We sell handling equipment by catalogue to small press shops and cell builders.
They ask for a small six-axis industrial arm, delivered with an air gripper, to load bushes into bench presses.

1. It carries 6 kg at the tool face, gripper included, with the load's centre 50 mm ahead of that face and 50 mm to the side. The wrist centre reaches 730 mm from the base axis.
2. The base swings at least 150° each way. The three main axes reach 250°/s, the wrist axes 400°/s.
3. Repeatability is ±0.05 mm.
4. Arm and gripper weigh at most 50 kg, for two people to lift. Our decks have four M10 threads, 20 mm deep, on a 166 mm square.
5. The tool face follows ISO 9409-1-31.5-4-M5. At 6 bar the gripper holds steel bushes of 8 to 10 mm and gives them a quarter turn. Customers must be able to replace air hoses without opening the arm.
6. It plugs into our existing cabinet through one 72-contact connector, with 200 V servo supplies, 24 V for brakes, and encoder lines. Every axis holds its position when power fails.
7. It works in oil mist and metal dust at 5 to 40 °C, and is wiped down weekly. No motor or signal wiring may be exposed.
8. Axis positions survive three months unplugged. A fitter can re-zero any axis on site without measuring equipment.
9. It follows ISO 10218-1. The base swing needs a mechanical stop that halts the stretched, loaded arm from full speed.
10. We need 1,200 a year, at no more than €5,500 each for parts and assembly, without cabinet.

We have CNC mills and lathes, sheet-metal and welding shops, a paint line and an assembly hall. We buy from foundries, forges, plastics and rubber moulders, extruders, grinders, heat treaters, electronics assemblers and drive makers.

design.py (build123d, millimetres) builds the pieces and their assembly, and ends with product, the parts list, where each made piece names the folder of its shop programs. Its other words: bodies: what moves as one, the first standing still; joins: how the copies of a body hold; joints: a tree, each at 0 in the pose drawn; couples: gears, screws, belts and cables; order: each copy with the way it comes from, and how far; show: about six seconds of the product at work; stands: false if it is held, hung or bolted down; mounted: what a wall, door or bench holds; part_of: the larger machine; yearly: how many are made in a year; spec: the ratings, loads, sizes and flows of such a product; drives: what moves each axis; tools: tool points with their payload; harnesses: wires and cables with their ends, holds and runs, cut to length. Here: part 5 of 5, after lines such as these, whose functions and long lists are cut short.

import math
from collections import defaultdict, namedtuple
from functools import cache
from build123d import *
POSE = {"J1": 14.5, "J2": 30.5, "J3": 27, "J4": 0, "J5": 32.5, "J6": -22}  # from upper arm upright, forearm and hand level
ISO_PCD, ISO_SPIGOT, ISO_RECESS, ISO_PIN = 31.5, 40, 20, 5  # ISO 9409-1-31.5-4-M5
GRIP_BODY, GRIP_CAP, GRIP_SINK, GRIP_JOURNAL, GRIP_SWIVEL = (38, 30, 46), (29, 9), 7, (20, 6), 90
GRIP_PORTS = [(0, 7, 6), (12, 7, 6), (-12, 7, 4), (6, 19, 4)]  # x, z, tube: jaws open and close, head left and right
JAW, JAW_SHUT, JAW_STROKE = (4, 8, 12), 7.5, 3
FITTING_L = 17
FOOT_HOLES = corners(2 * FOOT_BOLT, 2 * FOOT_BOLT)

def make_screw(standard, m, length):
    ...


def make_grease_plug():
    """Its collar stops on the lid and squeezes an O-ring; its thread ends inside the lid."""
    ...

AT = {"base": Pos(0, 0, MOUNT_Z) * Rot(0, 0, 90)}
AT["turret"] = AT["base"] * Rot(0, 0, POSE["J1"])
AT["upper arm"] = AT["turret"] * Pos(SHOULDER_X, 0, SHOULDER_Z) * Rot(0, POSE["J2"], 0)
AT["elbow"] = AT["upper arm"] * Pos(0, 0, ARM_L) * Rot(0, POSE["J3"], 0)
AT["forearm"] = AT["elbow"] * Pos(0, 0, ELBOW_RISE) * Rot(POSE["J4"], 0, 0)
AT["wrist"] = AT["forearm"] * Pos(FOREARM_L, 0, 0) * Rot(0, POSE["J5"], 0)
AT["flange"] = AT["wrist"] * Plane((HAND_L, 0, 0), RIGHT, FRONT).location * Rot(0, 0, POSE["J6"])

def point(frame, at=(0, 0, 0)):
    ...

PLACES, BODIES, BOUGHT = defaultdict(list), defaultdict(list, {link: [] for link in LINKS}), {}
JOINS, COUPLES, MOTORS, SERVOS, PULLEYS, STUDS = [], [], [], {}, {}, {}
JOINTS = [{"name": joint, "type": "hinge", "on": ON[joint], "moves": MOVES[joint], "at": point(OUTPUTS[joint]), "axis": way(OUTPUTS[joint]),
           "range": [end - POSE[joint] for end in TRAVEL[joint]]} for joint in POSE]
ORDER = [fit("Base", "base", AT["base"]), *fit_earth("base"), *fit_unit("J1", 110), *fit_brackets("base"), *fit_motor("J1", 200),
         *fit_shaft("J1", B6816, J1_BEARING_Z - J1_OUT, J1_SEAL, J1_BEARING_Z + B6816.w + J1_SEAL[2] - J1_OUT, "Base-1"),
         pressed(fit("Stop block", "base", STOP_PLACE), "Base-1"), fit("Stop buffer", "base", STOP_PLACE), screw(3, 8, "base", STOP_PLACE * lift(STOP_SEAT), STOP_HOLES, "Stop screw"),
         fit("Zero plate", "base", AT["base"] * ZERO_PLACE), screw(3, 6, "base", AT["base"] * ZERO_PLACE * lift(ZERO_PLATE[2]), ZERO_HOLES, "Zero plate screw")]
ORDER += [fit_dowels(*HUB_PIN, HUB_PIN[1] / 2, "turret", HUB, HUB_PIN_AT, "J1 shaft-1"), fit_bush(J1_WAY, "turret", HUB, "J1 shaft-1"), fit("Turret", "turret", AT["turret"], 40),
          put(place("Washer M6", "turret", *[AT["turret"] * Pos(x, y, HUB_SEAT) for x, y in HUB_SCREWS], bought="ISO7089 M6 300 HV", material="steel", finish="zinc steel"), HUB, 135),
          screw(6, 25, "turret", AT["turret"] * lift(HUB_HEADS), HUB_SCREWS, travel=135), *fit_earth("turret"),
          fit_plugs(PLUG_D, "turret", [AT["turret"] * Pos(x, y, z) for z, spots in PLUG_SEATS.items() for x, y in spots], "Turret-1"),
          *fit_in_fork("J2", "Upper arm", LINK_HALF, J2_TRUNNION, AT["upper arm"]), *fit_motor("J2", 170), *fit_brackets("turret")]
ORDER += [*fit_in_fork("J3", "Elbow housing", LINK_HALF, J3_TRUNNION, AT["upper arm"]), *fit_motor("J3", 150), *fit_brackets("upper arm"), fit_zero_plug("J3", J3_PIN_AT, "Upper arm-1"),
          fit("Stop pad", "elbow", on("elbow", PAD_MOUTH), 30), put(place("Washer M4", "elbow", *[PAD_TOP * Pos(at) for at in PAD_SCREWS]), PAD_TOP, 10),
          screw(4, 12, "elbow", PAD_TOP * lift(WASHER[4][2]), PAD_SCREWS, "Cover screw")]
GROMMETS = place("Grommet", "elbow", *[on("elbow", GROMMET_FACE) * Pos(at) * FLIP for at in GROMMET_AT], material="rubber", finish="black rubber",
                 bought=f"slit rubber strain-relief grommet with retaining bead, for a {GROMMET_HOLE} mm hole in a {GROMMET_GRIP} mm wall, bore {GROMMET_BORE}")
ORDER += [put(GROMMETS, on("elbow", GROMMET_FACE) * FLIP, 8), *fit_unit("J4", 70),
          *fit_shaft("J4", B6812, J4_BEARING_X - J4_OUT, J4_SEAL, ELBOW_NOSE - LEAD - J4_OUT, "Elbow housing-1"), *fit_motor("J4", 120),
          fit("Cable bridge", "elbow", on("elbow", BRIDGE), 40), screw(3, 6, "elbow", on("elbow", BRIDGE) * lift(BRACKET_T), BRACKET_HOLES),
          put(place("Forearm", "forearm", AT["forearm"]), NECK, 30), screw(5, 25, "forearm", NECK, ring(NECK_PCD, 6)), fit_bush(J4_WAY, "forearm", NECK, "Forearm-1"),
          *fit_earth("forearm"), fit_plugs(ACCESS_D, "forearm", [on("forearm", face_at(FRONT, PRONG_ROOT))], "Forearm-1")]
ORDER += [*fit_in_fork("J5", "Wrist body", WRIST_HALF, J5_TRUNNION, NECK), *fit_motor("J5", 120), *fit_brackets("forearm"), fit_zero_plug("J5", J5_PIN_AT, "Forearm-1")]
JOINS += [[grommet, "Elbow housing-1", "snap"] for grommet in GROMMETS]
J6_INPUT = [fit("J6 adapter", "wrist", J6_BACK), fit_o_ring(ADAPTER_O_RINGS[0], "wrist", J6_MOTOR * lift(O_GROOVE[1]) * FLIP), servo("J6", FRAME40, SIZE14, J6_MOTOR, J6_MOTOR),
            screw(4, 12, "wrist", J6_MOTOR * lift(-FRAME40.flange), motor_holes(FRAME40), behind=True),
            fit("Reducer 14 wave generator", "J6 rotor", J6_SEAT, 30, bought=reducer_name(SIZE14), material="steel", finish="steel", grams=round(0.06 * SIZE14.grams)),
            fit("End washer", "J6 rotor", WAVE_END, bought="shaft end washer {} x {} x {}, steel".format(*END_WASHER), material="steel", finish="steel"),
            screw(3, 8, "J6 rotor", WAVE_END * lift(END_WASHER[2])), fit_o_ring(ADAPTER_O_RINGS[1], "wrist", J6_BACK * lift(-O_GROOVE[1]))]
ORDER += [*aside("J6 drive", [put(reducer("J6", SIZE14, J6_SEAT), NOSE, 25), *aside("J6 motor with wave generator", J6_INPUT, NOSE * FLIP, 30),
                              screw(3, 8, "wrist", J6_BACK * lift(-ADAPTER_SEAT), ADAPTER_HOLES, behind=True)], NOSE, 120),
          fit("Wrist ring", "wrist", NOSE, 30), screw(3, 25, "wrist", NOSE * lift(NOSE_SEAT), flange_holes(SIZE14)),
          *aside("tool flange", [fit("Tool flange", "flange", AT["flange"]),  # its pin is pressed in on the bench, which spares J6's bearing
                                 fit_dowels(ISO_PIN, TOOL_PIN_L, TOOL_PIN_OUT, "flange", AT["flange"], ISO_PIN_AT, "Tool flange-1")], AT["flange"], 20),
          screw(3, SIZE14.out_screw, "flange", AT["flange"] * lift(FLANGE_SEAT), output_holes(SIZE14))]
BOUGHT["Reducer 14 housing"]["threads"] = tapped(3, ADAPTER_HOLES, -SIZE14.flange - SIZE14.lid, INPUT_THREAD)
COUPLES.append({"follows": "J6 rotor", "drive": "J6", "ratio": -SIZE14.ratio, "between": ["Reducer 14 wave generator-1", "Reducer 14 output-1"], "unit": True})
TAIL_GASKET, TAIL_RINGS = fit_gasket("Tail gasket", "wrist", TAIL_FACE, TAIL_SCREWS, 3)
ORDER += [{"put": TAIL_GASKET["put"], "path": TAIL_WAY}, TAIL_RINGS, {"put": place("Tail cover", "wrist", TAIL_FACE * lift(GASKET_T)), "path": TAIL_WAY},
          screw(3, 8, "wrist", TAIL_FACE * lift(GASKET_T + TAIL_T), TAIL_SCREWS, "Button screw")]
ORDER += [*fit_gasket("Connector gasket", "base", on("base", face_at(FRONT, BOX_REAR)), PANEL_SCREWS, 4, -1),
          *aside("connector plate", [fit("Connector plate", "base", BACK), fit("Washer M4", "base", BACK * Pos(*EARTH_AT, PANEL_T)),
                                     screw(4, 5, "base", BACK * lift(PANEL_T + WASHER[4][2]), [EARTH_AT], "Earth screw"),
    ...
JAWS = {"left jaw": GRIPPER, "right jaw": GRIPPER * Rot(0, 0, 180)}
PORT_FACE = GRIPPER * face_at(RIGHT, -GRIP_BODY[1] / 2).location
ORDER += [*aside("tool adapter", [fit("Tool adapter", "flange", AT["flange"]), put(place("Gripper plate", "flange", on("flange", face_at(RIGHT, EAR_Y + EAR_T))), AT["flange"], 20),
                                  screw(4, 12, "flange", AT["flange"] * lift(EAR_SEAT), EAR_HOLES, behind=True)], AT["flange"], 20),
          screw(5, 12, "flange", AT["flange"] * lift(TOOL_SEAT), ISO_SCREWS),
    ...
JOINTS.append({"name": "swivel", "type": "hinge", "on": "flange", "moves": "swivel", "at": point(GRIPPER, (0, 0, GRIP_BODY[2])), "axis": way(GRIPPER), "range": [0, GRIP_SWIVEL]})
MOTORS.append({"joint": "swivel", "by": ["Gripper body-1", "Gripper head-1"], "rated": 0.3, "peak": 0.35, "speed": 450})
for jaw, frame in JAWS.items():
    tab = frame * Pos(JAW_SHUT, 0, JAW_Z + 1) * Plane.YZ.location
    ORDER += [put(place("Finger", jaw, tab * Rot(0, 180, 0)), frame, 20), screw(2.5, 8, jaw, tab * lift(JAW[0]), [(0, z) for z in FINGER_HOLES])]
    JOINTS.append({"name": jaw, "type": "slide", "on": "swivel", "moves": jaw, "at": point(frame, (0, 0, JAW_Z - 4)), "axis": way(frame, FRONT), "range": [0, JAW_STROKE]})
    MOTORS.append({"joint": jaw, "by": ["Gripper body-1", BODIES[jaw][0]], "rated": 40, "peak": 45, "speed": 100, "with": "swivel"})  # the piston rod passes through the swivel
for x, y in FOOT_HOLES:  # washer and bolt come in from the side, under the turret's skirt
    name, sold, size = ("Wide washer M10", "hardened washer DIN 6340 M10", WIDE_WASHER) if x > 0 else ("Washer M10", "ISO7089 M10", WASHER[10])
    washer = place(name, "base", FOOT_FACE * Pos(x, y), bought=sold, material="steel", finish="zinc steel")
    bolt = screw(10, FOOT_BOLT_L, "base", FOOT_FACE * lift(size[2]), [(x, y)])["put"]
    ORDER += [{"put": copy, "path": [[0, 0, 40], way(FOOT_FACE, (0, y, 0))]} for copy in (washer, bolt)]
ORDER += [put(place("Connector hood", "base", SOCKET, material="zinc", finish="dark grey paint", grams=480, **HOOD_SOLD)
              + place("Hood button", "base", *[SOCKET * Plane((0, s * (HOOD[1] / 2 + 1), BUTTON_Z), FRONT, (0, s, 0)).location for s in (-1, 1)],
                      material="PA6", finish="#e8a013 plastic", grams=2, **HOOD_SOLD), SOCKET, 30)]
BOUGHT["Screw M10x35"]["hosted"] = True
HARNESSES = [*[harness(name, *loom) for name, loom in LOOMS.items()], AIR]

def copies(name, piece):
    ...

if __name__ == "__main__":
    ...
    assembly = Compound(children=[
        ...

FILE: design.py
        *copies("Stop screw M3x8", make_screw("ISO4762", 3, 8)),  # Stop screw M3x8
        *copies("Grease plug M5x4", make_grease_plug()),  # Grease plug M5x4
        *copies("Button screw M3x8", make_screw("ISO7380", 3, 8)),  # Button screw M3x8
        *copies("Button screw M4x10", make_screw("ISO7380", 4, 10)),  # Button screw M4x10
        *copies("Cover screw M3x10", make_screw("ISO4762", 3, 10)),  # Cover screw M3x10
        *copies("Cover screw M4x12", make_screw("ISO4762", 4, 12)),  # Cover screw M4x12
        *copies("Earth screw M4x5", make_screw("ISO4762", 4, 5)),  # Earth screw M4x5
        *copies("Earth screw M4x8", make_screw("ISO4762", 4, 8)),  # Earth screw M4x8
        *copies("Screw M2.5x8", make_screw("ISO4762", 2.5, 8)),  # Screw M2.5x8
        *copies("Screw M3x6", make_screw("ISO4762", 3, 6)),  # Screw M3x6
        *copies("Screw M3x8", make_screw("ISO4762", 3, 8)),  # Screw M3x8
        *copies("Screw M3x10", make_screw("ISO4762", 3, 10)),  # Screw M3x10
        *copies("Screw M3x12", make_screw("ISO4762", 3, 12)),  # Screw M3x12
        *copies("Screw M3x25", make_screw("ISO4762", 3, 25)),  # Screw M3x25
        *copies("Screw M4x10", make_screw("ISO4762", 4, 10)),  # Screw M4x10
        *copies("Screw M4x12", make_screw("ISO4762", 4, 12)),  # Screw M4x12
        *copies("Screw M4x20", make_screw("ISO4762", 4, 20)),  # Screw M4x20
        *copies("Screw M4x30", make_screw("ISO4762", 4, 30)),  # Screw M4x30
        *copies("Screw M5x12", make_screw("ISO4762", 5, 12)),  # Screw M5x12
        *copies("Screw M5x20", make_screw("ISO4762", 5, 20)),  # Screw M5x20
        *copies("Screw M5x25", make_screw("ISO4762", 5, 25)),  # Screw M5x25
        *copies("Screw M5x30", make_screw("ISO4762", 5, 30)),  # Screw M5x30
        *copies("Screw M6x16", make_screw("ISO4762", 6, 16)),  # Screw M6x16
        *copies("Screw M6x25", make_screw("ISO4762", 6, 25)),  # Screw M6x25
        *copies("Screw M8x20", make_screw("ISO4762", 8, 20)),  # Screw M8x20
        *copies("Screw M10x35", make_screw("ISO4762", 10, 35)),  # Screw M10x35
        *copies("Set screw M3x5", make_screw("ISO4026", 3, 5)),  # Set screw M3x5
        *copies("Set screw M4x6", make_screw("ISO4026", 4, 6)),  # Set screw M4x6
    ])

WHITE, BLACK = "#f3f2ee gloss paint", "black gloss paint"
MADE = [(["Base"], "aluminium A356", BLACK),  # all six castings are heat treated to T6 before they are machined
        (["Turret", "Upper arm", "Elbow housing", "Forearm", "Wrist body"], "aluminium A356", WHITE),
        (["Left turret cover", "Right turret cover", "Arm cover", "Forearm cover", "Elbow cap"], "PC-ABS", "#f3f2ee gloss plastic"),
        (["Turret gasket", "Arm gasket", "Forearm gasket", "Cap gasket", "Tail gasket", "Bottom gasket", "Connector gasket", "Battery gasket"], "foam", "light grey rubber"),
        (["J1 shaft", *[f"{joint} {piece}" for joint in ("J2", "J3") for piece in ("reducer sleeve", "seal carrier", "output hub", "clamp ring", "input shaft", "pressure ring")]], "steel C45", "steel"),
        (["J2 seal ring", "J3 seal ring"], "alloy steel 42CrMo4", "steel"),
        (["J4 shaft", "J2 trunnion", "J3 trunnion", "J5 trunnion", "J2 reducer lid", "J3 reducer lid"], "aluminium 7075-T6", "aluminium"),
        (["J1 cable tube", "J4 cable tube"], "acetal (POM)", "white plastic"),
        (["J1 motor plate", "J2 motor plate", "J3 motor plate", "Wrist motor plate"], "mild steel S235", "zinc steel"),
        (["Bottom plate", "Connector plate", "Battery cover"], "steel DC01", BLACK),
        (["Cable bracket", "Cable bridge", "Zero plate"], "stainless steel 304", "stainless steel"),
        (["Tail cover"], "aluminium 5052-H32", WHITE), (["Wrist ring"], "aluminium 6061-T6", WHITE),
        (["J6 adapter", "Tool adapter", "Gripper plate"], "aluminium 6061-T6", "aluminium"),
        (["Tool flange", "Stop block", "Finger"], "steel C45", "blackened steel"),
        (["Stop buffer", "Stop pad"], "TPU", "black rubber"),  # 95 Shore A
        (["Battery board"], "FR4", "green plastic")]

product = {
    "name": "Six-axis industrial arm, 6 kg, 730 mm, with air gripper",
    "yearly": 1200,
    "pieces": {**{name: {"folder": name.lower().replace(" ", "_"), "material": material, "finish": finish} for names, material, finish in MADE for name in names}, **BOUGHT},
    "bodies": dict(BODIES), "joins": JOINS, "joints": JOINTS, "couples": COUPLES, "drives": MOTORS, "order": ORDER, "harnesses": HARNESSES,
    "tools": [{"on": "Tool flange-1", "at": point(AT["flange"]), "payload_kg": 6}],
    "stands": False, "mounted": ["Base-1", *[f"Screw M10x35-{k + 1}" for k in range(len(FOOT_HOLES))]], "part_of": "press-tending cell",  # the foot bolts go into the deck
    "show": [{"move": {"J2": 12, "J3": -3, "J5": -9, **dict.fromkeys(JAWS, JAW_STROKE)}, "seconds": 0.8},
             {"move": dict.fromkeys(JAWS, 0.5), "seconds": 0.3},
             {"move": {"J2": -25, "J3": -12, "J5": 37}, "seconds": 0.9},
             {"move": {"J1": 80, "J2": 5, "J3": -40, "J4": 90, "J5": 20, "J6": 180, "swivel": GRIP_SWIVEL}, "seconds": 1.7},
             {"move": dict.fromkeys(JAWS, JAW_STROKE), "seconds": 0.3},
             {"move": dict.fromkeys([*POSE, "swivel", *JAWS], 0), "seconds": 2}],
    "spec": {"grams": 44000, "mates": [["Tool flange-1", f"PCD {ISO_PCD}"]],  # an estimated 43 kg, with 1 kg for gripper and hood
             "flows": [{"of": "air", "bar": 6, "in": point(PORT_FACE, (x, z, FITTING_L - 1)), "out": point(PORT_FACE, (x, z, -4.5)), "bore": 2} for x, z, _ in GRIP_PORTS]},
}
